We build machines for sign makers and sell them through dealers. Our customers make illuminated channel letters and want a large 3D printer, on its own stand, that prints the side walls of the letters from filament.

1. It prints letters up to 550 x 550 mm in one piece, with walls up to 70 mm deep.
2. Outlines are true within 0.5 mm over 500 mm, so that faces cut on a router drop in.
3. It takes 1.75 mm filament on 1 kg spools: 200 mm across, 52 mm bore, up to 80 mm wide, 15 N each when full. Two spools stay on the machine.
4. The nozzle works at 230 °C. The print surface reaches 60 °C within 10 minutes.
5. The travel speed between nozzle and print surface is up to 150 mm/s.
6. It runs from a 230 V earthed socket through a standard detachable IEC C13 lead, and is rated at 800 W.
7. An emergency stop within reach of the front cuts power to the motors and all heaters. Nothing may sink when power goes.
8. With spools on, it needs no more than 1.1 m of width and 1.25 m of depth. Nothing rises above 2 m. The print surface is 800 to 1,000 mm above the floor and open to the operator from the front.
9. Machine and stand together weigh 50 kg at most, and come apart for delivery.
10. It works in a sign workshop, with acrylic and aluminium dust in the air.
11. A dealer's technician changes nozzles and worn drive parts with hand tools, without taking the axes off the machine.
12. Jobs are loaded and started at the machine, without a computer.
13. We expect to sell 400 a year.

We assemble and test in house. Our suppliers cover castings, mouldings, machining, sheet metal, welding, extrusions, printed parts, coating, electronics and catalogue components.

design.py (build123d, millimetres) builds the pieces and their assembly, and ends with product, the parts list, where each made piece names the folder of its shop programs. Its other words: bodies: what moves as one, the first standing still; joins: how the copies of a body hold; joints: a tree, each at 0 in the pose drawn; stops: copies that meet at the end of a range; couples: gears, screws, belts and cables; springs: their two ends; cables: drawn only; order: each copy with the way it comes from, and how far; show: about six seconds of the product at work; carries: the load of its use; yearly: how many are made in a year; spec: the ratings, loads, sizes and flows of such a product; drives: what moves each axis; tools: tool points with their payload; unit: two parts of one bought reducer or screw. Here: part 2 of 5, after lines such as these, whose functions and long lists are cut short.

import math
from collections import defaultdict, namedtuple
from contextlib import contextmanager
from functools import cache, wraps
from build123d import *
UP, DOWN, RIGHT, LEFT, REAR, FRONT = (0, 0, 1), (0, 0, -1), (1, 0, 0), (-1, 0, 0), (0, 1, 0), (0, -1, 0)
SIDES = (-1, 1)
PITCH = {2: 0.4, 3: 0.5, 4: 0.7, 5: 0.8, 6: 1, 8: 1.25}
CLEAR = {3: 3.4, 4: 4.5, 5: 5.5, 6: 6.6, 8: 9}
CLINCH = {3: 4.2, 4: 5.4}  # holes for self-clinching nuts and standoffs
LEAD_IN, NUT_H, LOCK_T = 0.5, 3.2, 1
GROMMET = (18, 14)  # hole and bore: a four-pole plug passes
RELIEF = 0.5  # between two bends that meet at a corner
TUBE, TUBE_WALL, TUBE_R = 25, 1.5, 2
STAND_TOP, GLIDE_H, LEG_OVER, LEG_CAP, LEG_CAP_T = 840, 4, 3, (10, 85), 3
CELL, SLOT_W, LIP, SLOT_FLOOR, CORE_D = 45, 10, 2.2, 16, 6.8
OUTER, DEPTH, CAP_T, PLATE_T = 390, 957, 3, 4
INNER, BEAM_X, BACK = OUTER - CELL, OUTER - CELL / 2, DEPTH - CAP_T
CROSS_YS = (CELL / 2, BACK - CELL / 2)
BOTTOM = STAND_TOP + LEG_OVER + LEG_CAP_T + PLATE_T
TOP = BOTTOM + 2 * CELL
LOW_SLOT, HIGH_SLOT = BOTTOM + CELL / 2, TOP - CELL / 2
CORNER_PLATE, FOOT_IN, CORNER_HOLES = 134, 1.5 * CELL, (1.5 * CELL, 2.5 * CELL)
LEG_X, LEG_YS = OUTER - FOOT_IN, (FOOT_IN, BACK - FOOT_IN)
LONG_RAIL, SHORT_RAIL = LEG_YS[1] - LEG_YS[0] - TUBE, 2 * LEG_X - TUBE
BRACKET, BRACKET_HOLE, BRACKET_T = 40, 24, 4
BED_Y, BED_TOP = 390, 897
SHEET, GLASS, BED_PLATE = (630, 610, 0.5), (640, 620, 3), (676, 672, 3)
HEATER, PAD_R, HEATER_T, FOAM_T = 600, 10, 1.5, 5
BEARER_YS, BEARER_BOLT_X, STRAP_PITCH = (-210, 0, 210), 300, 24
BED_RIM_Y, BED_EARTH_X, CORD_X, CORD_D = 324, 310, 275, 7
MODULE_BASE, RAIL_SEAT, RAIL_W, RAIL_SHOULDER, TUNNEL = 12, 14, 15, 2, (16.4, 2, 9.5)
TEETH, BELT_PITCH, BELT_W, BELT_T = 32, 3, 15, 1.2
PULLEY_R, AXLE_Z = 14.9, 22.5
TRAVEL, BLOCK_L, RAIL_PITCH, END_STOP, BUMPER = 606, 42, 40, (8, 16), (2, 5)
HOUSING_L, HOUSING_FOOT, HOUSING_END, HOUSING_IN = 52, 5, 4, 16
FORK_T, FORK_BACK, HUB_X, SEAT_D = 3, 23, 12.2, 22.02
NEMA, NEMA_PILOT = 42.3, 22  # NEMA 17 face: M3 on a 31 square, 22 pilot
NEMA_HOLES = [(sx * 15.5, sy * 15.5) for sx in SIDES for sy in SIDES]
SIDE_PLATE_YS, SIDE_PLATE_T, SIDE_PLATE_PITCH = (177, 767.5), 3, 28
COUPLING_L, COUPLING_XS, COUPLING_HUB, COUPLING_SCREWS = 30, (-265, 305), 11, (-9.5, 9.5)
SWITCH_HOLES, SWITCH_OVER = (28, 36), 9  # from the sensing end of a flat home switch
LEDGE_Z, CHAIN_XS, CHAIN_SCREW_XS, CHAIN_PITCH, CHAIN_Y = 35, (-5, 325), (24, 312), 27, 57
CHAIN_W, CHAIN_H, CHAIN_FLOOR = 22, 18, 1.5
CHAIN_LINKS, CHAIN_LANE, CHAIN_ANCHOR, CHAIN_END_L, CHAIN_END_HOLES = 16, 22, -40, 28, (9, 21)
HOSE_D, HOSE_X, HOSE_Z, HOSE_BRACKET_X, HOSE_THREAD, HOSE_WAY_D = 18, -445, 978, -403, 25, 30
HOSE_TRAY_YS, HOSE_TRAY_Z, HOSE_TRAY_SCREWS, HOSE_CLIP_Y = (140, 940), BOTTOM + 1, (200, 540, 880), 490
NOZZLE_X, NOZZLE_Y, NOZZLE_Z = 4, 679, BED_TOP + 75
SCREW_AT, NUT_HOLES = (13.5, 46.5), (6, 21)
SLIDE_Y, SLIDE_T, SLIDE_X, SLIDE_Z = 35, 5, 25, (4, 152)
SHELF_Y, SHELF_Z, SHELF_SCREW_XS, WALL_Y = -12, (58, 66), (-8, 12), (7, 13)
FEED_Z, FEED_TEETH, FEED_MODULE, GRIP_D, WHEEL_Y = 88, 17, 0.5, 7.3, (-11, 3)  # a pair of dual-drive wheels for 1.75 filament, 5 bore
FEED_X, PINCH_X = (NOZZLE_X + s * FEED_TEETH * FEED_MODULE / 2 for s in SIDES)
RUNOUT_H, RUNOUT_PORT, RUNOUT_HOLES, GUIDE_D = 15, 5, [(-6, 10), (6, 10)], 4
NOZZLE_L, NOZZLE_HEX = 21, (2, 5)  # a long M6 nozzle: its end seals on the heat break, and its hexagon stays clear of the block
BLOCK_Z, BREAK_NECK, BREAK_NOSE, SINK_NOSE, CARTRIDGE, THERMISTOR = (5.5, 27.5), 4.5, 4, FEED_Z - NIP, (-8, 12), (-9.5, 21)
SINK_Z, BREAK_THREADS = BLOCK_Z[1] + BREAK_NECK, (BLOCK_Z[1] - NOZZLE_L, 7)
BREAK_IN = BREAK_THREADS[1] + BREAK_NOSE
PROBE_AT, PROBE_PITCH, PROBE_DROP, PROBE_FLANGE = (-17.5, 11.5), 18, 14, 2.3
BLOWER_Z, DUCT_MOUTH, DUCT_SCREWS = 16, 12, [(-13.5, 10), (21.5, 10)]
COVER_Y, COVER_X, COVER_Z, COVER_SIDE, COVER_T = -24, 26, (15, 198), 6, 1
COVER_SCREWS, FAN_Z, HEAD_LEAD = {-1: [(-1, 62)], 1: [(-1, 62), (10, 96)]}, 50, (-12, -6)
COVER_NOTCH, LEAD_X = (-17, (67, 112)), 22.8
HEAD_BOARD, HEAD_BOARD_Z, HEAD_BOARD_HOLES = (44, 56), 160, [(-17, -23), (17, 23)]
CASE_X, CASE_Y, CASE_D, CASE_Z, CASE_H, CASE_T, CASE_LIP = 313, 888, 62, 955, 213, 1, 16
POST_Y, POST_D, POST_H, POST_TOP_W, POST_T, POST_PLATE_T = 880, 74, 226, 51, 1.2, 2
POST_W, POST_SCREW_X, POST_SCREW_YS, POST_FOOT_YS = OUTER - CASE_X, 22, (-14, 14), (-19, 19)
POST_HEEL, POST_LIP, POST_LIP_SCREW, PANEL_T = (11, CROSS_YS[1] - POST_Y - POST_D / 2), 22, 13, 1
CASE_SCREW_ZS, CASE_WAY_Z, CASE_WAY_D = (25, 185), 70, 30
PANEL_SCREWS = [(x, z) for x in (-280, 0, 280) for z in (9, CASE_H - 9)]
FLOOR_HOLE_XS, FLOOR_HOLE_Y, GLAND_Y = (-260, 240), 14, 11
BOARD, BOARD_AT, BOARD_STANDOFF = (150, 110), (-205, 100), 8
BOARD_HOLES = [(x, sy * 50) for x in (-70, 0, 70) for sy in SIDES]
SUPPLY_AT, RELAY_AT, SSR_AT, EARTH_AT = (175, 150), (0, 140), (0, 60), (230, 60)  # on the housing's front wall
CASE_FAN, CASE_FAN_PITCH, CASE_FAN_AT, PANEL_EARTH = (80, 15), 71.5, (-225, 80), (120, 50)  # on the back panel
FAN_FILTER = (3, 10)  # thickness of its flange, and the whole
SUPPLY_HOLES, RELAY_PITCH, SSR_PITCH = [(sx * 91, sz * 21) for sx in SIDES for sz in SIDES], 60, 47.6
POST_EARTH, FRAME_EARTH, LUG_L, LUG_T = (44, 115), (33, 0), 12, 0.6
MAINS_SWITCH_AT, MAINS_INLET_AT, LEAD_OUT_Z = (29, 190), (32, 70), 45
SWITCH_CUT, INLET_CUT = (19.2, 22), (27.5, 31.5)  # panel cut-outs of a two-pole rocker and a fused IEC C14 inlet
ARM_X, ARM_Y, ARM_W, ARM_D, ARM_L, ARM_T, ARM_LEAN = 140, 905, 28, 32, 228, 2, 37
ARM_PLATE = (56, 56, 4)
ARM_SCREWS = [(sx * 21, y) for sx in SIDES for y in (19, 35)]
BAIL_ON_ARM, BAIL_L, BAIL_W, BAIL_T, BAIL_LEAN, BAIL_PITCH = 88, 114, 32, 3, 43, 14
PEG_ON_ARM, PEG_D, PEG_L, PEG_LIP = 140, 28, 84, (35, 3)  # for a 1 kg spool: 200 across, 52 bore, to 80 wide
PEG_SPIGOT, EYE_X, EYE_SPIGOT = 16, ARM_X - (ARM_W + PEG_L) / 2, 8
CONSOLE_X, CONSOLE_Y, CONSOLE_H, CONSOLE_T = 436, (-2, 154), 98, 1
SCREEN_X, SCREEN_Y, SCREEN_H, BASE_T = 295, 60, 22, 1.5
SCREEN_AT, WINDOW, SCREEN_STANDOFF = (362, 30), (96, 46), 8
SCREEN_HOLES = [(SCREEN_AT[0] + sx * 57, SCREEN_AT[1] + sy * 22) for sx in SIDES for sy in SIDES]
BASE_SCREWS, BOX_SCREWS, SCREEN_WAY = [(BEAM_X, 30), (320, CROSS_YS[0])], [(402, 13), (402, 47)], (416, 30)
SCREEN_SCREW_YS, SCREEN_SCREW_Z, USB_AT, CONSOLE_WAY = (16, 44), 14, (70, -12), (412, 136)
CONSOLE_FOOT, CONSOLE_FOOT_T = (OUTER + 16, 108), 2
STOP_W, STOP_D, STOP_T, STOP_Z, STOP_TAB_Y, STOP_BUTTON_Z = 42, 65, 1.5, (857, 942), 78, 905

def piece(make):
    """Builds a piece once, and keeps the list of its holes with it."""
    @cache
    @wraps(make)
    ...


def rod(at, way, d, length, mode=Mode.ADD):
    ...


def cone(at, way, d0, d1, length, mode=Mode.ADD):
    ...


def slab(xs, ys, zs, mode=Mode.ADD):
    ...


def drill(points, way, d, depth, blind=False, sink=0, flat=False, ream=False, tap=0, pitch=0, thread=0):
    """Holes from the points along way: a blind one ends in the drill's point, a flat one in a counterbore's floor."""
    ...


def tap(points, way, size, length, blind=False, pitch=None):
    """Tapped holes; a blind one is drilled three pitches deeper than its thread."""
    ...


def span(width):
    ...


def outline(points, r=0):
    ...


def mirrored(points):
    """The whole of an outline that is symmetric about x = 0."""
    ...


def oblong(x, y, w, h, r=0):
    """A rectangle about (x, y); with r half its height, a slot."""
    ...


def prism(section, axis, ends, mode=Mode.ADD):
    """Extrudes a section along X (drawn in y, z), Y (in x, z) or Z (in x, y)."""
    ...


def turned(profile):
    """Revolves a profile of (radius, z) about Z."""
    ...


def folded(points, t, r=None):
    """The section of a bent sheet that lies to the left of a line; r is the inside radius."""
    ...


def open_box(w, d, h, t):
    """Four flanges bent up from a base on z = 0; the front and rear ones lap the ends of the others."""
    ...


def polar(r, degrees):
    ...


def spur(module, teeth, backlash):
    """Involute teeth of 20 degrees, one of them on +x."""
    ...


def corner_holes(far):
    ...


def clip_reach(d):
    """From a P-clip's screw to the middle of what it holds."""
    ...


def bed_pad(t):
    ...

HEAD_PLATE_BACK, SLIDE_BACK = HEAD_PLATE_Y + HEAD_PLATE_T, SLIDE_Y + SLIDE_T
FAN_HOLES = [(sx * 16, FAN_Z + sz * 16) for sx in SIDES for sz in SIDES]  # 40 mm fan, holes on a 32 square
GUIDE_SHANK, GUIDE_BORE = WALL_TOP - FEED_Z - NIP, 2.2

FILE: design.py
# The heat sink along z from its underside: seven fins, the spigot, and a nose with a funnel just under the wheels
FUNNEL_D, FUNNEL_ANGLE = 5, 60
FUNNEL_L = FUNNEL_D / 2 / math.tan(math.radians(FUNNEL_ANGLE / 2))
SINK_D, SINK_CORE, FINS, FIN_T, FIN_GAP, SPIGOT_D, LINER_END = 22, 10, 7, 1.5, 2.5, 9.97, 35
SINK_BODY, SINK_SPIGOT, SINK_L = SHELF_Z[0] - SINK_Z, SHELF_Z[1] - SINK_Z, SINK_NOSE - SINK_Z
FIN_GAPS = [FIN_T + k * (FIN_T + FIN_GAP) for k in range(FINS - 1)]
SINK_PROFILE = [(0, 0), (SINK_D / 2, 0), (SINK_D / 2, SINK_BODY), (SPIGOT_D / 2, SINK_BODY), (SPIGOT_D / 2, SINK_SPIGOT - 0.5), (SPIGOT_D / 2 - 0.5, SINK_SPIGOT),
                (2.8, SINK_SPIGOT), (2.8, SINK_L), (0, SINK_L)]


@piece
def make_heat_sink():
    with BuildPart() as part:
        turned(SINK_PROFILE)
        for z in FIN_GAPS:
            revolve(Plane.XZ * oblong(SINK_CORE / 2 + 5, z + FIN_GAP / 2, 10, FIN_GAP), Axis.Z, mode=Mode.SUBTRACT)
        drill([(0, 0, 0)], UP, 5, BREAK_IN, blind=True, flat=True, tap=6, pitch=PITCH[6], thread=BREAK_THREADS[1] + 1.5)  # the heat break is tightened against this floor
        drill([(0, 0, 0)], UP, 4.1, LINER_END, blind=True)  # the heat break shuts the liner in
        drill([(0, 0, SINK_L)], DOWN, GUIDE_BORE, SINK_L - LINER_END)
        cone((0, 0, SINK_L), DOWN, FUNNEL_D, 0, FUNNEL_L, Mode.SUBTRACT)
    return part.part


BREAK_L, NECK_D, NOSE_D, BREAK_BORE = BREAK_THREADS[0] + BREAK_NECK + BREAK_IN, 3.9, 4.7, 2
BREAK_TOP = [(3, BREAK_L - BREAK_NOSE - 0.65), (NOSE_D / 2, BREAK_L - BREAK_NOSE), (NOSE_D / 2, BREAK_L)]


@piece
def make_heat_break():
    """M6 at both ends of a neck that bears a stalled Y drive at the nozzle and lets 6 W through."""
    neck = (BREAK_THREADS[0], BREAK_THREADS[0] + BREAK_NECK)
    with BuildPart() as part:
        turned([(BREAK_BORE / 2, 0), (3, 0), (3, neck[0]), (NECK_D / 2, neck[0]), (NECK_D / 2, neck[1]), (3, neck[1]), *BREAK_TOP, (BREAK_BORE / 2, BREAK_L)])
    return part.part


BLOCK_W, BLOCK_Y = 20, (-16, 5)


@piece
def make_heater_block():
    """A long melt zone for an M6 nozzle, with bores for a 6 mm cartridge and a 3 mm thermistor."""
    with BuildPart() as part:
        slab(span(BLOCK_W), BLOCK_Y, BLOCK_Z)
        tap([(0, 0, BLOCK_Z[1])], DOWN, 6, BLOCK_Z[1] - BLOCK_Z[0])
        for (y, z), d in ((CARTRIDGE, 6), (THERMISTOR, 3)):
            drill([(BLOCK_W / 2, y, z)], LEFT, d, BLOCK_W, ream=True, sink=d + 0.6)
            tap([(0, BLOCK_Y[0], z)], REAR, 3, y - BLOCK_Y[0] - d / 4)
    return part.part


@piece
def make_fan_duct():
    """Leads the blower's air forward and down to the bead"""
    with BuildPart() as part:
        prism(outline([(SLIDE_Y, BLOWER_Z), (SLIDE_Y - 11, BLOWER_Z), (SLIDE_Y - 11, 12), (DUCT_MOUTH, 7.5), (DUCT_MOUTH, 2.5), (SLIDE_Y, 5)]), "X", (NOZZLE_X - 14, NOZZLE_X + 14))
        prism(oblong(NOZZLE_X, DUCT_SCREWS[0][1], 43, 9, 3), "Y", (SLIDE_Y - 3, SLIDE_Y))
        prism(outline([(SLIDE_Y - 1.2, BLOWER_Z), (SLIDE_Y - 9.8, BLOWER_Z), (SLIDE_Y - 9.8, 11), (DUCT_MOUTH, 6.2), (DUCT_MOUTH, 3.7), (SLIDE_Y - 1.2, 6.2)]), "X", (NOZZLE_X - 12.8, NOZZLE_X + 12.8), Mode.SUBTRACT)
        drill([(x, SLIDE_Y, z) for x, z in DUCT_SCREWS], FRONT, CLEAR[3], 3)
    return part.part


@piece
def make_head_cover():
    t, (low, high), x, edge = COVER_T, COVER_Z, COVER_X, 2 * COVER_T + RELIEF
    with BuildPart() as part:
        prism(folded([(-x, COVER_SIDE), (-x, COVER_Y), (x, COVER_Y), (x, COVER_SIDE)], t), "Z", (low, high - edge))
        prism(folded([(COVER_SIDE, high), (COVER_Y, high), (COVER_Y, high - 10)], t), "X", (edge - x, x - edge))
        prism(oblong(COVER_SIDE + 4, FEED_Z + 14, 22, 28, 3), "X", (x, x - t))
        front, (floor, roof) = COVER_NOTCH
        prism(oblong(front + 20, (floor + roof) / 2, 40, roof - floor, 3), "X", (-x, t - x), Mode.SUBTRACT)  # the lever's tab and the thumb nut stand out here
        for s in SIDES:
            drill([(s * x, y, z) for y, z in COVER_SCREWS[s]], (-s, 0, 0), CLEAR[3], t)
        with BuildSketch(Plane.XZ.offset(-COVER_Y)):
            with Locations((0, FAN_Z)):
                Circle(17)
                Circle(12, mode=Mode.SUBTRACT)
                Circle(10)
                Circle(5, mode=Mode.SUBTRACT)
                for turn in (45, -45):
                    Rectangle(40, 2, rotation=turn, mode=Mode.SUBTRACT)
        extrude(amount=-t, mode=Mode.SUBTRACT)
        drill([(x, COVER_Y, z) for x, z in FAN_HOLES], REAR, CLEAR[3], t)
        drill([(FEED_X, COVER_Y, FEED_Z)], REAR, 8, t)  # shows the feed wheel turning
        drill([(x, COVER_Y, HEAD_BOARD_Z + z) for x, z in HEAD_BOARD_HOLES], REAR, CLINCH[3], t)
        for (way_x, way_y), d, slot in ((HEAD_LEAD, 14, 8), ((NOZZLE_X, 0), 7, 5)):  # open to the rear, so the cover comes off harness and filament tube
            drill([(way_x, way_y, high)], DOWN, d, t)
            slab((way_x - slot / 2, way_x + slot / 2), (way_y, COVER_SIDE), (high - t, high), Mode.SUBTRACT)
    return part.part


def bare_board(size, holes):
    with BuildPart() as part:
        prism(oblong(0, 0, *size, 2), "Z", (0, 1.6))
        drill([(x, y, 1.6) for x, y in holes], DOWN, 3.2, 1.6)
    return part.part


@piece
def make_head_board():
    return bare_board(HEAD_BOARD, [(-x, z) for x, z in HEAD_BOARD_HOLES])


@piece
def make_controller_board():
    return bare_board(BOARD, BOARD_HOLES)


# Rear housing

POST_MID = POST_Y + POST_D / 2
POST_SLOPE = math.atan2(POST_W - POST_TOP_W, POST_H)
POST_FACE = Plane((POST_W, 0, 0), x_dir=(math.cos(POST_SLOPE), 0, math.sin(POST_SLOPE)), z_dir=(-math.sin(POST_SLOPE), 0, math.cos(POST_SLOPE)))
LEAD_OUT = POST_FACE.from_local_coords((0, 0, LEAD_OUT_Z))
LIP_SCREW = POST_FACE.from_local_coords((0, 0, POST_LIP_SCREW))
CASE_FAN_HOLES = [(CASE_FAN_AT[0] + x, CASE_FAN_AT[1] + z) for x in span(CASE_FAN_PITCH) for z in span(CASE_FAN_PITCH)]  # 80 mm fan
RELAY_STUDS = [(x + dx, z) for (x, z), pitch in ((RELAY_AT, RELAY_PITCH), (SSR_AT, SSR_PITCH)) for dx in span(pitch)]
CASE_STUDS = [*RELAY_STUDS, *((SUPPLY_AT[0] + x, SUPPLY_AT[1] + z) for x, z in SUPPLY_HOLES)]


def on_board(x, y):
    """(x, z) in the housing of a point on the controller, which faces the rear."""
    return BOARD_AT[0] + x, BOARD_AT[1] - y


STANDOFFS = [on_board(*xy) for xy in BOARD_HOLES]


@piece
def make_post_plate():
    """Stands on a rear corner and carries the housing and the post; its origin is under the face that the housing lies against."""
    t, high = POST_PLATE_T, POST_H - POST_T
    lip = [(POST_W - z * math.tan(POST_SLOPE) - POST_T / math.cos(POST_SLOPE), z) for z in (0, POST_LIP)]
    heels = [(POST_HEEL[0], s * POST_HEEL[1]) for s in SIDES]
    with BuildPart() as part:
        prism(folded([(POST_SCREW_X + 12, high), (0, high), (0, 0), *lip], t), "Y", span(POST_D - 10))
        drill([(x, y, t) for x, y in (*heels, *((BEAM_X - CASE_X, y) for y in POST_FOOT_YS))], DOWN, CLEAR[6], t)
        drill([(x, y, high) for x, y in heels], DOWN, 6, t)  # for the key
        drill([(*FRAME_EARTH, t)], DOWN, 4, t)
        drill([LIP_SCREW - POST_FACE.x_dir * POST_T], -POST_FACE.x_dir, CLINCH[4], t)
        drill([(0, 0, CASE_Z + z - TOP) for z in CASE_SCREW_ZS], RIGHT, CLEAR[4], t)
        drill([(0, 0, CASE_Z + CASE_WAY_Z - TOP)], RIGHT, CASE_WAY_D + 4, t)
        drill([(POST_SCREW_X, y, high) for y in POST_SCREW_YS], DOWN, CLINCH[4], t)
    return part.part


def post_cover():
    """A leaning outer face with front, rear and top bent from it."""
    t, r, half = POST_T, 2, POST_D / 2
    edge, slant = t + r + RELIEF, math.hypot(POST_W - POST_TOP_W, POST_H)
    rim = lambda z: POST_W - z * math.tan(POST_SLOPE) - edge
    extrude(POST_FACE.offset(0.5) * folded([(-edge - 1, -half), (0, -half), (0, half), (-edge - 1, half)], t, r), slant - edge - 0.5, dir=POST_FACE.z_dir)
    prism(folded([(rim(POST_H - 20) + edge, POST_H - 20), (POST_TOP_W, POST_H), (0, POST_H)], t, r), "Y", span(POST_D - 2 * edge))
    slab((0, POST_TOP_W - edge), span(POST_D), (POST_H - t, POST_H))
    for s in SIDES:
        prism(outline([(0, 0), (rim(0), 0), (rim(POST_H - t - RELIEF), POST_H - t - RELIEF), (0, POST_H - t - RELIEF)]), "Y", (s * half, s * (half - t)))
    drill([(POST_SCREW_X, y, POST_H) for y in POST_SCREW_YS], DOWN, CLEAR[4], t)
    drill([LIP_SCREW], -POST_FACE.x_dir, CLEAR[4], t)


@piece
def make_right_post():
    with BuildPart() as part:
        post_cover()
        prism(oblong(*MAINS_SWITCH_AT, *SWITCH_CUT), "Y", (-POST_D / 2, 0), Mode.SUBTRACT)
        prism(oblong(*MAINS_INLET_AT, *INLET_CUT), "Y", (0, POST_D / 2), Mode.SUBTRACT)
        drill([(POST_EARTH[0], POST_D / 2, POST_EARTH[1])], FRONT, 4, POST_T)
    return part.part


@piece
def make_left_post():
    with BuildPart() as part:
        post_cover()
        drill([LEAD_OUT], -POST_FACE.x_dir, HOSE_WAY_D, POST_T)
        drill([(MAINS_SWITCH_AT[0] - 8, POST_D / 2, MAINS_SWITCH_AT[1] + 5)], FRONT, 12, POST_T)
    return part.part


@piece
def make_housing():
    """Its front wall carries the electrics on flush studs and standoffs, which are pressed in before it is coated"""
    t, edge, way_y = CASE_T, 2 * CASE_T + RELIEF, POST_MID - CASE_Y
    with BuildPart() as part:
        prism(folded([(CASE_D, CASE_H - CASE_LIP), (CASE_D, CASE_H), (0, CASE_H), (0, 0), (CASE_D, 0), (CASE_D, CASE_LIP)], t), "X", span(2 * (CASE_X - edge)))
        prism(folded([(-CASE_X, CASE_D - 8), (-CASE_X, 0), (CASE_X, 0), (CASE_X, CASE_D - 8)], t), "Z", (edge, CASE_H - edge))
        slab(span(2 * CASE_X), (edge, CASE_D - edge), (CASE_H - t, CASE_H))
        for s in SIDES:
            drill([(s * CASE_X, way_y, z) for z in CASE_SCREW_ZS], (-s, 0, 0), CLINCH[4], t)
            drill([(s * CASE_X, way_y, CASE_WAY_Z)], (-s, 0, 0), CASE_WAY_D, t)
            drill([(s * ARM_X + x, ARM_Y + y - CASE_Y, CASE_H) for x, y in ARM_SCREWS], DOWN, CLEAR[4], t)
        drill([(x, CASE_D, z) for x, z in PANEL_SCREWS], FRONT, CLINCH[3], t)
        drill([(x, FLOOR_HOLE_Y, 0) for x in FLOOR_HOLE_XS], UP, GROMMET[0], t)
        drill([(CORD_X, GLAND_Y, 0)], UP, 12.2, t)
        drill([(x, 0, z) for x, z in STANDOFFS], REAR, CLINCH[3], t)
        drill([(x, 0, z) for x, z in (*CASE_STUDS, EARTH_AT)], REAR, 4, t)
    return part.part


@piece
def make_back_panel():
    """A lid. Its fan blows straight onto the stepper drivers, and the air leaves past the power supply"""
    t = PANEL_T
    with BuildPart() as part:
        with BuildSketch(Plane.XZ):
            with Locations((0, CASE_H / 2)):
                RectangleRounded(2 * CASE_X - 1, CASE_H - 1, 2)
            with Locations(CASE_FAN_AT):
                for z in range(-30, 31, 6):
                    with Locations((0, z)):
                        SlotOverall(round(2 * math.sqrt((CASE_FAN[0] / 2 - 2) ** 2 - z ** 2)), 4, mode=Mode.SUBTRACT)
            with Locations(SUPPLY_AT):
                with GridLocations(8, 0, 18, 1):
                    SlotOverall(56, 4, rotation=90, mode=Mode.SUBTRACT)
        extrude(amount=-t)
        drill([(x, 0, z) for x, z in PANEL_SCREWS], REAR, CLEAR[3], t)
        drill([(PANEL_EARTH[0], 0, PANEL_EARTH[1])], REAR, 4, t)
        drill([(x, 0, z) for x, z in CASE_FAN_HOLES], REAR, CLEAR[4], t)
    return part.part


# Spool holder

def on_arm(along, behind):
    """(y, z) of a point so far up an arm and so far behind its web."""
    a = math.radians(ARM_LEAN)
    return along * math.sin(a) + behind * math.cos(a), along * math.cos(a) - behind * math.sin(a)


BAIL_PIVOT, PEG_AT = (on_arm(along, ARM_D / 2 + 2) for along in (BAIL_ON_ARM, PEG_ON_ARM))
BAIL_WAY = polar(1, 90 + BAIL_LEAN)
BAIL_SCREWS = [(BAIL_PIVOT[0] + k * BAIL_WAY[0], BAIL_PIVOT[1] + k * BAIL_WAY[1]) for k in span(BAIL_PITCH)]


@piece
def make_spool_arm():
    """A leaning channel with a foot on each side; a spool's peg goes through both cheeks."""
    t, w, edge, a = ARM_T, ARM_W / 2, 2 * ARM_T + RELIEF, math.radians(ARM_LEAN)
    web = Plane((0, 0, 0), x_dir=RIGHT, z_dir=(0, *on_arm(1, 0)))
    at_foot = lambda behind: on_arm((edge + behind * math.sin(a)) / math.cos(a), behind)
    with BuildPart() as part:
        extrude(web.offset(8) * folded([(-w, edge + 1), (-w, 0), (w, 0), (w, edge + 1)], t), ARM_L - 50, dir=web.z_dir)
        for s in SIDES:
            xs = (s * w, s * (w - t))
            prism(outline([at_foot(edge), at_foot(ARM_D), on_arm(ARM_L, ARM_D), on_arm(ARM_L, edge)]), "X", xs)
            drill([(s * w, *PEG_AT)], (-s, 0, 0), PEG_SPIGOT + 0.2, t)
            foot = [(s * (w - t), edge + 1), (s * (w - t), 0), (s * (w + 14), 0)]
            prism(folded(foot[::s], t), "Y", (14, 40))
            drill([(s * w, y, z) for y, z in BAIL_SCREWS], (-s, 0, 0), CLINCH[4], t)
        drill([(x, y, t) for x, y in ARM_SCREWS], DOWN, CLEAR[4], t)
    return part.part


PEG_PROFILE = [(0, 0), (PEG_SPIGOT / 2 - LEAD_IN, 0), (PEG_SPIGOT / 2, LEAD_IN), (PEG_SPIGOT / 2, ARM_W), (PEG_D / 2, ARM_W), (PEG_D / 2, ARM_W + PEG_L - PEG_LIP[1]),
               (PEG_LIP[0] / 2, ARM_W + PEG_L - PEG_LIP[1]), (PEG_LIP[0] / 2, ARM_W + PEG_L), (0, ARM_W + PEG_L)]


@piece
def make_spool_peg():
    """Points inward from its arm; a spool is lifted over the lip and turns on it. z = 0 is the arm's outer face."""
    with BuildPart() as part:
        turned(PEG_PROFILE)
        tap([(0, 0, 0)], UP, 6, 16, blind=True)
    return part.part


@piece
def make_arm_plate():
    """Under the housing's top, it takes an arm's load out to the front and rear walls"""
    w, d, t = ARM_PLATE
    with BuildPart() as part:
        prism(oblong(0, CASE_Y + CASE_D / 2 - ARM_Y, w, d, 3), "Z", (0, t))
        tap([(x, y, t) for x, y in ARM_SCREWS], DOWN, 4, t)
    return part.part


@piece
def make_guide_bail():
    """Holds an eye ahead of each spool, in line with the filament that comes off its underside; its origin is midway between its screws."""
    x = ARM_X + ARM_W / 2 + BAIL_T
    with BuildPart() as part:
        prism(folded([(x, -16), (x, BAIL_L), (-x, BAIL_L), (-x, -16)], BAIL_T, 3), "Z", span(BAIL_W))
        for s in SIDES:
            drill([(s * x, y, 0) for y in span(BAIL_PITCH)], (-s, 0, 0), CLEAR[4], BAIL_T)
        drill([(s * EYE_X, BAIL_L, 0) for s in SIDES], FRONT, EYE_SPIGOT + 0.2, BAIL_T)
    return part.part


EYE_D, EYE_L, EYE_NECK, EYE_THROAT, EYE_MOUTH = 14, 14, BAIL_T - 0.3, 3, 11
EYE_PROFILE = [(0, 0), (EYE_SPIGOT / 2, 0), (EYE_SPIGOT / 2, EYE_NECK), (EYE_D / 2, EYE_NECK), (EYE_D / 2, EYE_L), (0, EYE_L)]


@piece
def make_filament_eye():
    """A flared mouth under the bail, and the nut of the tube coupler above it"""
    with BuildPart() as part:
        turned(EYE_PROFILE)
        drill([(0, 0, 0)], UP, 5, 8, blind=True, flat=True, tap=6, pitch=PITCH[6], thread=6)
        drill([(0, 0, EYE_L)], DOWN, EYE_THROAT, EYE_L, sink=EYE_MOUTH)
    return part.part


# Console and stop box: x and y as on the frame, z from its top

@piece
def make_console_box():
    t = CONSOLE_T
    with BuildPart() as part:
        add(Plane((CONSOLE_X, CONSOLE_Y[0], -CONSOLE_H), x_dir=UP, z_dir=LEFT) * open_box(CONSOLE_H, CONSOLE_Y[1] - CONSOLE_Y[0], CONSOLE_X - OUTER, t))
        prism(oblong(*USB_AT, 16, 8), "X", (CONSOLE_X - t, CONSOLE_X), Mode.SUBTRACT)
        drill([(x, y, 0) for x, y in BOX_SCREWS], DOWN, CLINCH[4], t)
        drill([(*SCREEN_WAY, 0)], DOWN, GROMMET[0], t)
        drill([(*CONSOLE_WAY, -CONSOLE_H)], UP, GROMMET[0], t)
        drill([(*CONSOLE_FOOT, -CONSOLE_H)], UP, CLEAR[4], t)
    return part.part


@piece
def make_console_bracket():
    """On the right beam's lower slot, it holds the rear of the box by its floor"""
    t, (x, y), floor = CONSOLE_FOOT_T, CONSOLE_FOOT, CONSOLE_T - CONSOLE_H
    with BuildPart() as part:
        prism(folded([(OUTER, LOW_SLOT + 10 - TOP), (OUTER, floor), (x + 8, floor)], t), "Y", (y - 15, y + 15))
        drill([(OUTER, y, LOW_SLOT - TOP)], RIGHT, CLEAR[6], t)
        drill([(x, y, floor)], UP, CLINCH[4], t)
    return part.part


@piece
def make_console_base():
    """Lies on the corner of the frame and carries the screen, its cover and the box"""
    t, left, right = BASE_T, SCREEN_X + CONSOLE_T, CONSOLE_X - CONSOLE_T
    with BuildPart() as part:
        prism(folded([(left, SCREEN_H - 2.5), (left, 0), (right, 0), (right, SCREEN_H - 2.5)], t), "Y", (CONSOLE_Y[0] + 2, SCREEN_Y - 2))
        drill([(x, y, t) for x, y in BASE_SCREWS], DOWN, CLEAR[6], t)
        drill([(x, y, t) for x, y in BOX_SCREWS], DOWN, CLEAR[4], t)
        drill([(x, y, t) for x, y in SCREEN_HOLES], DOWN, CLINCH[3], t)
        drill([(*SCREEN_WAY, t)], DOWN, GROMMET[0], t)
        for x, way in ((left, RIGHT), (right, LEFT)):
            drill([(x, y, SCREEN_SCREW_Z) for y in SCREEN_SCREW_YS], way, CLINCH[3], t)
    return part.part


@piece
def make_screen_cover():
    t = CONSOLE_T
    with BuildPart() as part:
        add(Plane((SCREEN_X, SCREEN_Y, SCREEN_H), x_dir=RIGHT, z_dir=DOWN) * open_box(CONSOLE_X - SCREEN_X, SCREEN_Y - CONSOLE_Y[0], SCREEN_H - 0.5, t))
        prism(oblong(*SCREEN_AT, *WINDOW, 1), "Z", (SCREEN_H - t, SCREEN_H), Mode.SUBTRACT)
        for x, way in ((SCREEN_X, RIGHT), (CONSOLE_X, LEFT)):
            drill([(x, y, SCREEN_SCREW_Z) for y in SCREEN_SCREW_YS], way, CLEAR[3], t)
    return part.part

@piece
def make_stop_box():
    """x from the left beam's face, z from the floor; the stop button is on its front wall"""
    t, (low, high) = STOP_T, STOP_Z
    with BuildPart() as part:
        add(Plane((-STOP_W, 0, high), x_dir=DOWN, z_dir=RIGHT) * open_box(high - low, STOP_D, STOP_W, t))
        slab((-2 * t - 2, 0), (STOP_D - t, STOP_D), STOP_Z, Mode.SUBTRACT)
        prism(folded([(-10, STOP_D - t), (0, STOP_D - t), (0, STOP_TAB_Y + 10)], t), "Z", (low + 4, high - 4))
        drill([(0, STOP_TAB_Y, z) for z in (LOW_SLOT, HIGH_SLOT)], LEFT, CLEAR[6], t)
        drill([(-STOP_W / 2, 0, STOP_BUTTON_Z)], REAR, 16.2, t)
        drill([(-STOP_W / 2, STOP_D, LOW_SLOT + 16)], FRONT, 12, t)
    return part.part


# Bought parts, to their catalogue sizes

SCREW_HEADS = {"Cap": {2: (3.8, 2), 3: (5.5, 3), 4: (7, 4), 5: (8.5, 5), 8: (13, 8)}, "Button": {3: (5.7, 1.65), 4: (7.6, 2.2), 5: (9.5, 2.75), 6: (10.5, 3.3), 8: (14, 4.4)},
               "Countersunk": {3: (6.72, 1.86), 4: (8.96, 2.48)}}
SCREW_STANDARDS = {"Cap": "ISO4762", "Button": "ISO7380", "Countersunk": "ISO10642", "Set": "ISO4026"}
KEYS = {"Cap": {2: 1.5, 3: 2.5, 4: 3, 5: 4, 8: 6}, "Button": {3: 2, 4: 2.5, 5: 3, 6: 4, 8: 5}, "Countersunk": {3: 2, 4: 2.5}, "Set": {3: 1.5, 4: 2}}


@piece
def make_screw(kind, d, length):
    r, (head, h) = d / 2, SCREW_HEADS.get(kind, {}).get(d, (d, 0))
    tip = [(0, -length), (0.77 * r, -length), (r, 0.23 * r - length)]
    top = {"Cap": [(r, 0), (head / 2, 0), (head / 2, 0.9 * h), (0.45 * head, h), (0, h)],
           "Button": [(r, 0), (head / 2, 0), (head / 2, 0.15 * h), (0.42 * head, 0.55 * h), (0.23 * head, h), (0, h)],
           "Countersunk": [(r, -h), (head / 2, 0), (0, 0)], "Set": [(r, 0), (0, 0)]}[kind]
    with BuildPart() as part:
        turned(tip + top)
        with BuildSketch(Plane.XY.offset(top[-1][1])):
            RegularPolygon(KEYS[kind][d] / 2, 6, major_radius=False)
        extrude(amount=-0.35 * d, mode=Mode.SUBTRACT)
    return part.part


@piece
def make_hex_bolt(d, length, flats, h):
    with BuildPart() as part:
        with BuildSketch():
            RegularPolygon(flats / 2, 6, major_radius=False)
        extrude(amount=h)
        rod((0, 0, 0), DOWN, d, length)
    return part.part


@piece
def make_ring_lug():
    """A crimped M4 ring terminal; its wire leaves along +x."""
    with BuildPart() as part:
        rod((0, 0, 0), UP, 8, LUG_T)
        slab((0, LUG_L), span(3), (0, LUG_T))
        rod((LUG_L - 6, 0, 1.8), RIGHT, 3.4, 6)
        rod((0, 0, 0), UP, 4.3, LUG_T, Mode.SUBTRACT)
    return part.part


@piece
def make_nut(d, flats, h, collar=0):
    with BuildPart() as part:
        with BuildSketch():
            RegularPolygon(flats / 2, 6, major_radius=False)
        extrude(amount=h)
        if collar:
            cone((0, 0, h), UP, flats - 0.5, flats - 1.6, collar)
        rod((0, 0, 0), UP, d, h + collar, Mode.SUBTRACT)
    return part.part


@piece
def make_ring(bore, *steps):
    """Any plain round part: its bore, then (diameter, from z, to z) for each step."""
    with BuildPart() as part:
        for d, low, high in steps:
            rod((0, 0, low), UP, d, high - low)
        if bore:
            rod((0, 0, -100), UP, bore, 200, Mode.SUBTRACT)
    return part.part


@piece
def make_grommet(hole, bore, t):
    """In a panel of thickness t that lies on z = 0."""
    lip = hole / 2 + 0.7
    with BuildPart() as part:
        turned([(bore / 2, -1.5), (hole / 2, -1.5), (lip, 0), (hole / 2, 0), (hole / 2, t), (lip + 1.3, t), (lip + 1.3, t + 1.5), (bore / 2, t + 1.5)])
    return part.part


@piece
def make_glide():
    """Its ribs are moulded 1 mm over the tube's bore, and are drawn as they lie in it"""
    inside = TUBE - 2 * TUBE_WALL
    with BuildPart() as part:
        prism(oblong(0, 0, TUBE, TUBE, TUBE_R), "Z", (-GLIDE_H, 0))
        prism(oblong(0, 0, inside - 3, inside - 3, 1), "Z", (0, 18))
        for z in (3, 8, 13):
            prism(oblong(0, 0, inside + 0.08, inside + 0.08, 0.6), "Z", (z, z + 2))
        slab(span(inside - 7), span(inside - 7), (0, 18), Mode.SUBTRACT)
    return part.part


@piece
def make_slot_nut():
    """z = 0 is the beam's face, and x runs along the slot. A spring ball keeps it where it is set, and is not drawn"""
    with BuildPart() as part:
        prism(outline(mirrored([(7, -7.2), (9.5, -4.5), (9.5, -LIP), (4.8, -LIP), (4.8, -0.6)])), "X", span(14))
        rod((0, 0, 0), DOWN, 6, 8, Mode.SUBTRACT)
    return part.part


@piece
def make_slot_strip(length):
    with BuildPart() as part:
        prism(outline(mirrored([(4.1, 0), (4.1, -3.6), (4.7, -3.6), (5.4, -LIP), (4.95, -LIP), (4.95, 0), (6.2, 0), (6.2, 0.8)])), "X", (0, length))
    return part.part


@piece
def make_end_cap():
    """Its ribbed pegs are moulded 0.5 over the beam's cores, and are drawn as they lie in them"""
    with BuildPart() as part:
        prism(oblong(0, 0, 2 * CELL, CELL, 2), "Z", (0, CAP_T))
        for x in span(CELL):
            rod((x, 0, 0), DOWN, CORE_D - 1, 12)
            for z in (-2, -5, -8):
                rod((x, 0, z), DOWN, CORE_D + 0.08, 2)
    return part.part


@piece
def make_corner_bracket():
    with BuildPart() as part:
        prism(outline([(0, 0), (BRACKET, 0), (BRACKET, BRACKET_T), (BRACKET_T, BRACKET), (0, BRACKET)]), "Z", span(26))
        slab((BRACKET_T, BRACKET), (BRACKET_T, BRACKET), span(20), Mode.SUBTRACT)
        drill([(BRACKET_HOLE, 0, 0)], REAR, CLEAR[6], BRACKET_T)
        drill([(0, BRACKET_HOLE, 0)], RIGHT, CLEAR[6], BRACKET_T)
    return part.part


@piece
def make_glass():
    with BuildPart() as part:
        prism(oblong(0, 0, *GLASS[:2], 3), "Z", (0, GLASS[2]))
    return part.part


@piece
def make_bed_heater():
    return bed_pad(HEATER_T)


def rail_section(w, h, play=0):
    groove = [(w / 2 + play, h - 4.4), (w / 2 - 1 + play, h - 3.4), (w / 2 - 1 + play, h - 2.6), (w / 2 + play, h - 1.6)]
    return outline(mirrored([(w / 2 + play, 0), *groove, (w / 2 + play, h + play)]))


@piece
def make_rail(w, h, length, holes, pitch):
    """A miniature profile rail along y."""
    with BuildPart() as part:
        prism(rail_section(w, h), "Y", span(length))
        points = [(0, (k - (holes - 1) / 2) * pitch, h) for k in range(holes)]
        drill(points, DOWN, 3.5, h)
        drill(points, DOWN, 6, 4.5, blind=True, flat=True)
    return part.part


@piece
def make_block(w, h, wide, under, high, length, across, deep):
    """The ball block for a rail w x h, with four M3 holes."""
    with BuildPart() as part:
        prism(oblong(0, (under + high) / 2, wide, high - under, 0.5), "Y", span(length))
        prism(rail_section(w, h, 0.05), "Y", span(length), Mode.SUBTRACT)
        drill([(x, y, high) for x in span(across) for y in span(20)], DOWN, 3, deep, flat=True)
    return part.part


@piece
def make_stator(length, bore=5.1):
    """A NEMA 17 stepper with its face on z = 0 and its socket toward +x."""
    with BuildPart() as part:
        for corner, zs in ((4, (-length, 7 - length)), (6, (-length, 0)), (4, (-7, 0))):
            prism(outline(mirrored([(NEMA / 2 - corner, -NEMA / 2), (NEMA / 2, corner - NEMA / 2), (NEMA / 2, NEMA / 2 - corner), (NEMA / 2 - corner, NEMA / 2)])), "Z", zs)
        rod((0, 0, 0), UP, NEMA_PILOT - 0.04, 2)
        slab((0, NEMA / 2 + 3.5), span(16), (-length, 7 - length))
        rod((0, 0, -length), UP, bore, length + 2, Mode.SUBTRACT)
        drill([(x, y, 0) for x, y in NEMA_HOLES], DOWN, 3, 5.2, flat=True)
    return part.part


@piece
def make_rotor(length, front, rear=0):
    """A stepper's 5 mm shaft, with flats toward -x."""
    with BuildPart() as part:
        rod((0, 0, -length - rear), UP, 5, rear + length + front)
        slab((-3, -2), span(6), (6, front), Mode.SUBTRACT)
        if rear:
            slab((-3, -2), span(6), (-length - rear, -length - 4), Mode.SUBTRACT)
    return part.part


@piece
def make_lead_nut():
    with BuildPart() as part:
        slab(span(22), (SLIDE_BACK - SCREW_AT[1], 6), span(24))
        rod((0, 0, -12), UP, 8.1, 24, Mode.SUBTRACT)
        drill([(x - SCREW_AT[0], SLIDE_BACK - SCREW_AT[1], 0) for x in NUT_HOLES], REAR, 3, 9, flat=True)
    return part.part


def toothed_rim(bore, flange):
    with BuildSketch() as teeth:
        Circle(PULLEY_R)
        with PolarLocations(PULLEY_R - 0.25, TEETH):
            Circle(0.95, mode=Mode.SUBTRACT)
    extrude(Plane.XY.offset(-8) * teeth.sketch, 16)
    for z in (-9, 8):
        rod((0, 0, z), UP, flange, 1)
    rod((0, 0, -20), UP, bore, 40, Mode.SUBTRACT)


@piece
def make_pulley():
    """HTD 3M, 32 teeth, with its hub toward +z."""
    with BuildPart() as part:
        rod((0, 0, 9), UP, 20, HOUSING_IN - 9.5)
        toothed_rim(10.01, 33)
        rod((0, 0, HUB_X), RIGHT, 4, 10, Mode.SUBTRACT)
    return part.part


@piece
def make_idler_wheel():
    with BuildPart() as part:
        toothed_rim(10.1, 33)
    return part.part


@piece
def make_belt(centres):
    """An open length whose ends meet in the grip, drawn endless and without its teeth"""
    with BuildPart() as part:
        with BuildSketch(Plane.YZ):
            with Locations((centres / 2, 0)):
                SlotCenterToCenter(centres, 2 * (PULLEY_R + BELT_T))
                SlotCenterToCenter(centres, 2 * PULLEY_R, mode=Mode.SUBTRACT)
        extrude(amount=BELT_W / 2, both=True)
    return part.part


@piece
def make_coupling(bore):
    """A jaw coupling along z: that bore toward -z, 10 mm toward +z, a set screw in each hub, and a solid spider between them."""
    end = COUPLING_L / 2
    with BuildPart() as part:
        rod((0, 0, -end), UP, 23.5, COUPLING_L)
        for s, d in zip(SIDES, (bore, 10.01)):
            rod((0, 0, s * end), (0, 0, -s), 25, COUPLING_HUB)
            rod((0, 0, s * end), (0, 0, -s), d, COUPLING_HUB, Mode.SUBTRACT)
        for z in COUPLING_SCREWS:
            rod((0, 0, z), RIGHT, 4, 13, Mode.SUBTRACT)
    return part.part


@piece
def make_bumper():
    """On an end stop's -y face."""
    (t, h), (thick, high) = END_STOP, BUMPER
    with BuildPart() as part:
        slab(span(RAIL_W), (-t / 2 - thick, -t / 2), (h - high, h))
    return part.part


@piece
def make_e_clip():
    with BuildPart() as part:
        rod((0, 0, 0), UP, 16, 1)
        rod((0, 0, 0), UP, 8, 1, Mode.SUBTRACT)
        prism(outline([(0, -3.3), (9, -4.5), (9, 4.5), (0, 3.3)]), "Z", (0, 1), Mode.SUBTRACT)
    return part.part


@piece
def make_flat_switch():
    """An inductive switch with its coil at the end y = 0."""
    with BuildPart() as part:
        prism(oblong(0, 20, 8, 40, 1), "Z", (0, 6))
        drill([(0, y, 6) for y in SWITCH_HOLES], DOWN, 3.2, 6)
    return part.part


@piece
def make_drag_chain():
    """The chain's standing run: it leads the harness along the ledge, to turn back into the rolling run."""
    links = [CHAIN_XS[1] - CHAIN_PITCH * (k + 0.75) for k in range(9)]
    with BuildPart() as part:
        slab(CHAIN_XS, span(CHAIN_W), (0, CHAIN_H))
        slab(CHAIN_XS, span(CHAIN_W - 5), (CHAIN_FLOOR, CHAIN_H - CHAIN_FLOOR), Mode.SUBTRACT)
        for x in links:
            prism(oblong(x, 10, 13, 9, 2), "Y", span(CHAIN_W), Mode.SUBTRACT)
            slab((x - 7, x + 7), span(CHAIN_W - 5), (CHAIN_H - 2, CHAIN_H), Mode.SUBTRACT)
            slab((x - 14, x - 12.5), span(CHAIN_W), (12, CHAIN_H), Mode.SUBTRACT)
        for x in CHAIN_SCREW_XS:
            drill([(x, 0, 0)], UP, CLEAR[3], CHAIN_FLOOR)
            drill([(x, 0, CHAIN_H)], DOWN, 8, CHAIN_FLOOR)
    return part.part


@piece
def make_chain_end():
    """An end bracket of the chain's rolling run, which leaves it toward -x; the harness is tied to its cheeks."""
    with BuildPart() as part:
        slab((0, CHAIN_END_L), span(CHAIN_W), (0, CHAIN_H))
        slab((0, CHAIN_END_L), span(CHAIN_W - 5), (CHAIN_FLOOR, CHAIN_H), Mode.SUBTRACT)
        prism(oblong(CHAIN_END_L - 5, 4, 4, 2), "Y", span(CHAIN_W), Mode.SUBTRACT)
        drill([(x, 0, 0) for x in CHAIN_END_HOLES], UP, CLEAR[3], CHAIN_FLOOR)
    return part.part


@piece
def make_p_clip(d):
    """Its origin is under its screw."""
    middle = (-clip_reach(d), -6, d / 2 + 1)
    with BuildPart() as part:
        rod(middle, REAR, d + 2, 12)
        slab((middle[0], 6), span(12), (0, 2))
        rod(middle, REAR, d, 12, Mode.SUBTRACT)
        drill([(0, 0, 2)], DOWN, CLEAR[4], 2)
    return part.part


@piece
def make_gland():
    with BuildPart() as part:
        turned([(0, -8), (6, -8), (6, 5.5), (8.35, 5.5), (8.35, 16), (6, 22), (0, 22)])
        with BuildSketch():
            RegularPolygon(7.5, 6, major_radius=False)
        extrude(amount=3.5)
        rod((0, 0, -8), UP, CORD_D, 30, Mode.SUBTRACT)
    return part.part


WHEEL_L, GEAR_L, HUB_D, WHEEL_BORE, WHEEL_SCREW_Z, BITE_TEETH = WHEEL_Y[1] - WHEEL_Y[0], 3.5, 8, 5.02, 6, 24


@piece
def make_drive_wheel(set_screw):
    """Along z: spur teeth, the hub, and the groove with sharp teeth hobbed into it. The idler has no cross hole in its raceway."""
    crest, root = GRIP_D / 2 - 0.1, GRIP_D / 2 - 0.4
    with BuildPart() as part:
        rod((0, 0, GEAR_L + 0.3), UP, HUB_D, WHEEL_L - GEAR_L - 0.3)
        with Locations((0, 0, -WHEEL_Y[0])):
            Torus(root + 1.2, 1.2, mode=Mode.SUBTRACT)
        prism(outline([polar((crest, root)[k % 2], 180 * k / BITE_TEETH) for k in range(2 * BITE_TEETH)]), "Z", (-WHEEL_Y[0] - 1.2, -WHEEL_Y[0] + 1.2))
        rod((0, 0, 0), UP, HUB_D - 1, GEAR_L + 1)
        prism(spur(FEED_MODULE, FEED_TEETH, 0.08), "Z", (0, GEAR_L))
        rod((0, 0, 0), UP, WHEEL_BORE, WHEEL_L, Mode.SUBTRACT)
        if set_screw:
            rod((0, 0, WHEEL_SCREW_Z), REAR, 3, HUB_D, Mode.SUBTRACT)
    return part.part


@piece
def make_fan(size, thick, pitch, thread):
    with BuildPart() as part:
        prism(oblong(0, 0, size, size, 3), "Z", (0, thick))
        rod((0, 0, 0), UP, size - 3, thick, Mode.SUBTRACT)
        rod((0, 0, 1), UP, size / 2, thick - 1)
        with Locations((0, 0, thick - 1)):
            with PolarLocations(0, 2, 45, 180):
                Box(size, 2, 2)
        with Locations((0, 0, thick / 2 - 0.5)):
            with PolarLocations(size * 0.34, 7):
                Box(size * 0.22, 0.8, thick * 0.7, rotation=(50, 0, 0))
        drill([(x, y, 0) for x in span(pitch) for y in span(pitch)], UP, thread, thick)
    return part.part


@piece
def make_fan_filter():
    """Frame, mat and snap-on grille, drawn as one; z = 0 lies on the panel."""
    size, (flange, depth) = CASE_FAN[0], FAN_FILTER
    with BuildPart() as part:
        prism(oblong(0, 0, size, size, 3), "Z", (0, flange))
        rod((0, 0, flange), UP, size - 2, depth - flange)
        with Locations((0, 0, depth)):
            with GridLocations(7, 0, 9, 1):
                Box(4, 44, 2, mode=Mode.SUBTRACT)
        drill([(x, y, flange) for x in span(CASE_FAN_PITCH) for y in span(CASE_FAN_PITCH)], DOWN, CLEAR[4], flange)
    return part.part


@piece
def make_blower():
    """A 40 x 10 radial blower that blows toward -y."""
    with BuildPart() as part:
        prism(oblong(0, 0, 40, 40, 2), "Z", (0, 10))
        rod((0, 0, 10), DOWN, 26, 8.5, Mode.SUBTRACT)
        slab(span(25), (-20, 0), (1.5, 8.8), Mode.SUBTRACT)
        rod((0, 0, 0), UP, 17, 9)
        for s in SIDES:
            slab((s * 15, s * 20), (s * 15, s * 20), (6, 10), Mode.SUBTRACT)
            drill([(s * 17.5, s * 17.5, 6)], DOWN, 2.2, 6)
    return part.part


@piece
def make_nozzle():
    with BuildPart() as part:
        turned([(0.4, 0), (0.9, 0), (3, NOZZLE_HEX[0]), (3, NOZZLE_L), (1, NOZZLE_L), (1, NOZZLE_HEX[0]), (0.4, 1.2)])
        with BuildSketch(Plane.XY.offset(NOZZLE_HEX[0])):
            RegularPolygon(3.5, 6, major_radius=False)
            Circle(1, mode=Mode.SUBTRACT)
        extrude(amount=NOZZLE_HEX[1] - NOZZLE_HEX[0])
    return part.part


@piece
def make_probe():
    """A touch probe; z = 0 is the face of its flange. Its pin is drawn in, 3.7 over the nozzle's tip, and drops 6.6."""
    with BuildPart() as part:
        prism(oblong(0, 0, 11.5, 26, 3), "Z", (-PROBE_FLANGE, 0))
        turned([(0, -40.3), (1, -40.3), (1, -36.3), (3.5, -36.3), (5.5, -30), (5.5, -2), (0, -2)])
        drill([(0, y, 0) for y in span(PROBE_PITCH)], DOWN, 3.2, PROBE_FLANGE)
    return part.part


@piece
def make_tube_coupler():
    with BuildPart() as part:
        rod((0, 0, -4.5), UP, 6, 4.5)
        with BuildSketch():
            RegularPolygon(4.5, 6, major_radius=False)
        extrude(amount=7)
        rod((0, 0, 7), UP, 8, 3)
        rod((0, 0, -4.5), UP, 4, 15, Mode.SUBTRACT)
    return part.part


@piece
def make_runout_sensor():
    """Stands on z = 0, with an M6 port at each end of the filament's way."""
    with BuildPart() as part:
        prism(oblong(0, 3, 22, 20, 2), "Z", (0, RUNOUT_H))
        rod((0, 0, 0), UP, 2, RUNOUT_H, Mode.SUBTRACT)
        for z, way in ((0, UP), (RUNOUT_H, DOWN)):
            rod((0, 0, z), way, 6, RUNOUT_PORT, Mode.SUBTRACT)
        cone((0, 0, RUNOUT_H - RUNOUT_PORT), DOWN, 3.2, 2, 1, Mode.SUBTRACT)
        drill([(x, y, 0) for x, y in RUNOUT_HOLES], UP, 3.2, RUNOUT_H)
    return part.part


@piece
def make_power_supply():
    """A slim supply on a flanged base, with its mains terminals toward +x and its output toward -x."""
    with BuildPart() as part:
        slab(span(194), span(55), (0, 3))
        slab(span(148), span(55), (0, 26))
        slab(span(168), span(28), (0, 16))
        with Locations((0, 0, 26)):
            with GridLocations(10, 0, 13, 1):
                Box(3, 36, 2, mode=Mode.SUBTRACT)
        drill([(x, y, 0) for x, y in SUPPLY_HOLES], UP, CLEAR[4], 3)
    return part.part


@piece
def make_stepper_driver():
    """A 16-pin carrier on its two pin strips, with a finned sink on its chip; z = 0 is the controller's face."""
    with BuildPart() as part:
        for x in span(12.7):
            slab((x - 1.25, x + 1.25), span(20.3), (0, 2.5))
        slab(span(15.2), span(20.3), (2.5, 4.1))
        slab(span(4.4), span(9.7), (4.1, 5.2))
        slab(span(9), span(14), (5.2, 17))
        with Locations((0, 0, 17)):
            with GridLocations(2.7, 0, 3, 1):
                Box(1.8, 14, 20, mode=Mode.SUBTRACT)
    return part.part


@piece
def make_relay(pitch, wide, long, high, pairs):
    """A relay on a flange with two holes, and its pairs of screw terminals."""
    with BuildPart() as part:
        prism(oblong(0, 0, pitch + 11, wide, 2), "Z", (0, 3))
        prism(oblong(0, 0, long, wide, 2), "Z", (0, high))
        with Locations((0, 0, high + 1)):
            with GridLocations((long - 14) / (pairs - 1), wide - 14, pairs, 2):
                Cylinder(3.5, 2)
        drill([(x, 0, 3) for x in span(pitch)], DOWN, CLEAR[4], 3)
    return part.part


@piece
def make_snap_in(w, h, deep, t, face):
    """A part that snaps into a cut-out w x h in a panel t thick, whose face is z = 0; face is "rocker" or "socket"."""
    with BuildPart() as part:
        slab(span(w - 0.1), span(h - 0.1), (-deep, 0))
        prism(oblong(0, 0, w + 3, h + 3, 1), "Z", (0, 2))
        for s in SIDES:
            slab(span(w / 2 + 2), (s * (h / 2 - 2), s * (h / 2 - 0.9)), (-deep, -0.5), Mode.SUBTRACT)
            prism(outline([(s * (h / 2 - 0.5), -t), (s * (h / 2 + 0.4), -t), (s * (h / 2 - 0.5), -t - 5)][::s]), "X", span(w / 2))
        if face == "rocker":
            prism(outline([(2 - h / 2, 2), (h / 2 - 2, 2), (h / 2 - 2, 6), (0, 3.5), (2 - h / 2, 3)]), "X", span(w - 4))
        else:
            slab(span(w - 3.5), span(h * 0.45), (2 - deep / 2, 2), Mode.SUBTRACT)
    return part.part


@piece
def make_screen():
    """A touch screen; z = 0 is the back of its board."""
    glass = SCREEN_H - CONSOLE_T - SCREEN_STANDOFF
    with BuildPart() as part:
        slab(span(122), span(54), (0, 1.6))
        slab(span(104), span(52), (0, glass - 0.2))
        prism(oblong(0, 0, WINDOW[0] - 1, WINDOW[1] - 1, 1), "Z", (0, glass + 0.7))
        drill([(x - SCREEN_AT[0], y - SCREEN_AT[1], 1.6) for x, y in SCREEN_HOLES], DOWN, 3.2, 1.6)
    return part.part


# Where each copy goes, in the order in which the machine is put together.
# All set screws but the hot end's, and all screws on the modules, the bridge and the head, go in with medium thread locker.

places, bodies, joins = defaultdict(list), defaultdict(list, frame=[]), []
steps, frames = [[]], [Location()]
FASTENERS, lugs = {}, {}


def turned_way(way):
    return [round(v, 4) for v in (frames[-1] * Pos(way)).position - frames[-1].position]


def facing(at, way, x_way=None):
    return Location(Plane(at, x_dir=x_way, z_dir=way))


def place(name, locations, body="frame"):
    """Places copies of a piece, and gives their names."""
    names = []
    for location in locations:
        places[name].append(frames[-1] * location)
        names.append(f"{name}-{len(places[name])}")
    bodies[body] += names
    return names


def step(names, way=None, travel=40, **words):
    steps[-1].append({"put": names, **({"from": turned_way(way), "travel": travel} if way else {}), **words})
    return names


def put(name, locations, way=None, travel=40, body="frame", **words):
    return step(place(name, locations, body), way, travel, **words)


def stand_on(name, points, way, body="frame", travel=20, **words):
    """Round parts, each with its z along way, and coming from there."""
    return put(name, [facing(at, way) for at in points], way, travel, body, **words)


def screws(kind, d, length, points, way, body="frame", room=10, **words):
    name = f"{kind} screw M{d}x{length}"
    FASTENERS[name] = f"{SCREW_STANDARDS[kind]} M{d}x{length}"
    return stand_on(name, points, way, body, length + room, **words)


def join(names, host, how):
    joins.extend([name, host, how] for name in names)


def clinch(host, size, points, way, body="frame", travel=4):
    join(stand_on(f"Clinch nut M{size}", points, way, body, travel), host, "press")


@contextmanager
def local(location):
    frames.append(frames[-1] * location)
    yield
    frames.pop()


@contextmanager
def group(name, way=None, travel=0, **words):
    """Builds what is put inside it on the bench, then brings it in as one."""
    steps.append([])
    yield
    built = steps.pop()
    steps[-1].append({"group": name, "steps": built})
    step(["@" + name], way, travel, **words)


def earth_lugs(name, at, way, wires):
    """On a stud, whose seat is masked: a serrated washer and the first wire's ring lug under a nut of their own, then the other lugs under a second nut."""
    along = lambda far: Vector(at) + Vector(way) * far
    stand_on("Lock washer M4", [along(0)], way)
    height = LOCK_T
    for k, wire in enumerate(wires):
        seat = facing(along(height), way, wire)
        put("Ring lug", [seat], way, 20)
        lugs[name, k] = [(frames[-1] * seat * Pos(LUG_L + far, 0, 1.8)).position for far in (-1, 10)]
        height += LUG_T
        if k in (0, len(wires) - 1):
            stand_on("Nut M4", [along(height)], way)
            height += NUT_H


def earth_stud(name, host, at, way, t, wires):
    """A flush stud, pressed in from at through a sheet t thick."""
    join(put("Earth stud", [facing(at, way)], -Vector(way), 16), host, "press")
    earth_lugs(name, Vector(at) + Vector(way) * t, way, wires)


def shifted(points, way, far):
    return [Vector(at) + Vector(way) * far for at in points]


# Stand: tubes and caps are MIG welded in a jig, then powder coated
CORNERS = [Location((-OUTER, 0), 0), Location((OUTER, 0), 90), Location((OUTER, BACK), 180), Location((-OUTER, BACK), 270)]
LEGS = [(s * LEG_X, y) for y in LEG_YS for s in SIDES]
RAIL_ZS = (GLIDE_H + TUBE / 2, STAND_TOP - TUBE / 2)
legs = put("Stand leg", [Pos(x, y, GLIDE_H) for x, y in LEGS])
for k, y in enumerate(LEG_YS):
    rails = put("Stand short rail", [facing((-SHORT_RAIL / 2, y, z), RIGHT, DOWN) for z in RAIL_ZS], (0, 2 * k - 1, 0))
    for leg in legs[2 * k:2 * k + 2]:
        join(rails, leg, "weld")
for k, s in enumerate(SIDES):
    rails = put("Stand long rail", [facing((s * LEG_X, LEG_YS[0] + TUBE / 2, z), REAR, DOWN) for z in RAIL_ZS], (s, 0, 0))
    for leg in legs[k::2]:
        join(rails, leg, "weld")
caps = put("Leg cap", [Pos(0, 0, STAND_TOP + LEG_OVER) * CORNERS[k] for k in (0, 1, 3, 2)], UP, 10)
glides = put("Glide", [facing((x, y, GLIDE_H), UP, RIGHT) for x, y in LEGS], DOWN, 25)
for leg, cap, glide in zip(legs, caps, glides):
    joins += [[cap, leg, "weld"], [glide, leg, "press"]]

# Frame: every screw that goes into a slot, as (points on the beam's face, the way that face looks)
STAND_SCREWS, CORNER_SCREWS = ([(Pos(0, 0, BOTTOM) * at * Pos(xy)).position for at in CORNERS for xy in corner_holes(far)] for far in CORNER_HOLES)
STRAP_SCREWS = [(s * BEAM_X, BED_Y + y + dy, BOTTOM) for s in SIDES for y in BEARER_YS for dy in span(STRAP_PITCH)]
PLATE_FACES = [(s * x, (s * out, 0, 0)) for s in SIDES for x, out in ((OUTER, 1), (INNER, -1))]
BRACKET_SCREWS = [*(([(s * INNER, BACK - CELL - BRACKET_HOLE, z) for z in (LOW_SLOT, HIGH_SLOT)], (-s, 0, 0)) for s in SIDES),
                  ([(s * (INNER - BRACKET_HOLE), BACK - CELL, z) for s in SIDES for z in (LOW_SLOT, HIGH_SLOT)], FRONT)]
POST_SCREWS = [(s * BEAM_X, POST_MID + y, TOP) for s in SIDES for y in POST_FOOT_YS] + [(s * (CASE_X + POST_HEEL[0]), CROSS_YS[1], TOP) for s in SIDES]
CONSOLE_SCREWS = [(x, y, TOP) for x, y in BASE_SCREWS]
FOOT_SCREW = (OUTER, CONSOLE_FOOT[1], LOW_SLOT)
STOP_SCREWS = [(-OUTER, STOP_TAB_Y, z) for z in (LOW_SLOT, HIGH_SLOT)]
HOSE_SCREWS = [(-OUTER, y, LOW_SLOT) for y in HOSE_TRAY_SCREWS]
SLOT_SCREWS = [(STAND_SCREWS + CORNER_SCREWS + STRAP_SCREWS, DOWN), (POST_SCREWS + CONSOLE_SCREWS, UP), (STOP_SCREWS + HOSE_SCREWS, LEFT), ([FOOT_SCREW], RIGHT), *BRACKET_SCREWS,
               *(([(x, y, HIGH_SLOT) for y in SIDE_PLATE_YS], way) for x, way in PLATE_FACES)]


def beam(name, location, along, holds):
    """A beam, with the slot nuts that are slid in from its end to a gauge."""
    put(name, [location])
    nuts = [facing(at, way, along) for points, way in SLOT_SCREWS for at in map(Vector, points) if holds(at)]
    put("Slot nut", nuts, along, DEPTH)


def slot_screws(points, way, t, room=10):
    screws("Button", 6, 12 if t > 2 else 10, shifted(points, way, t), way, room=room)
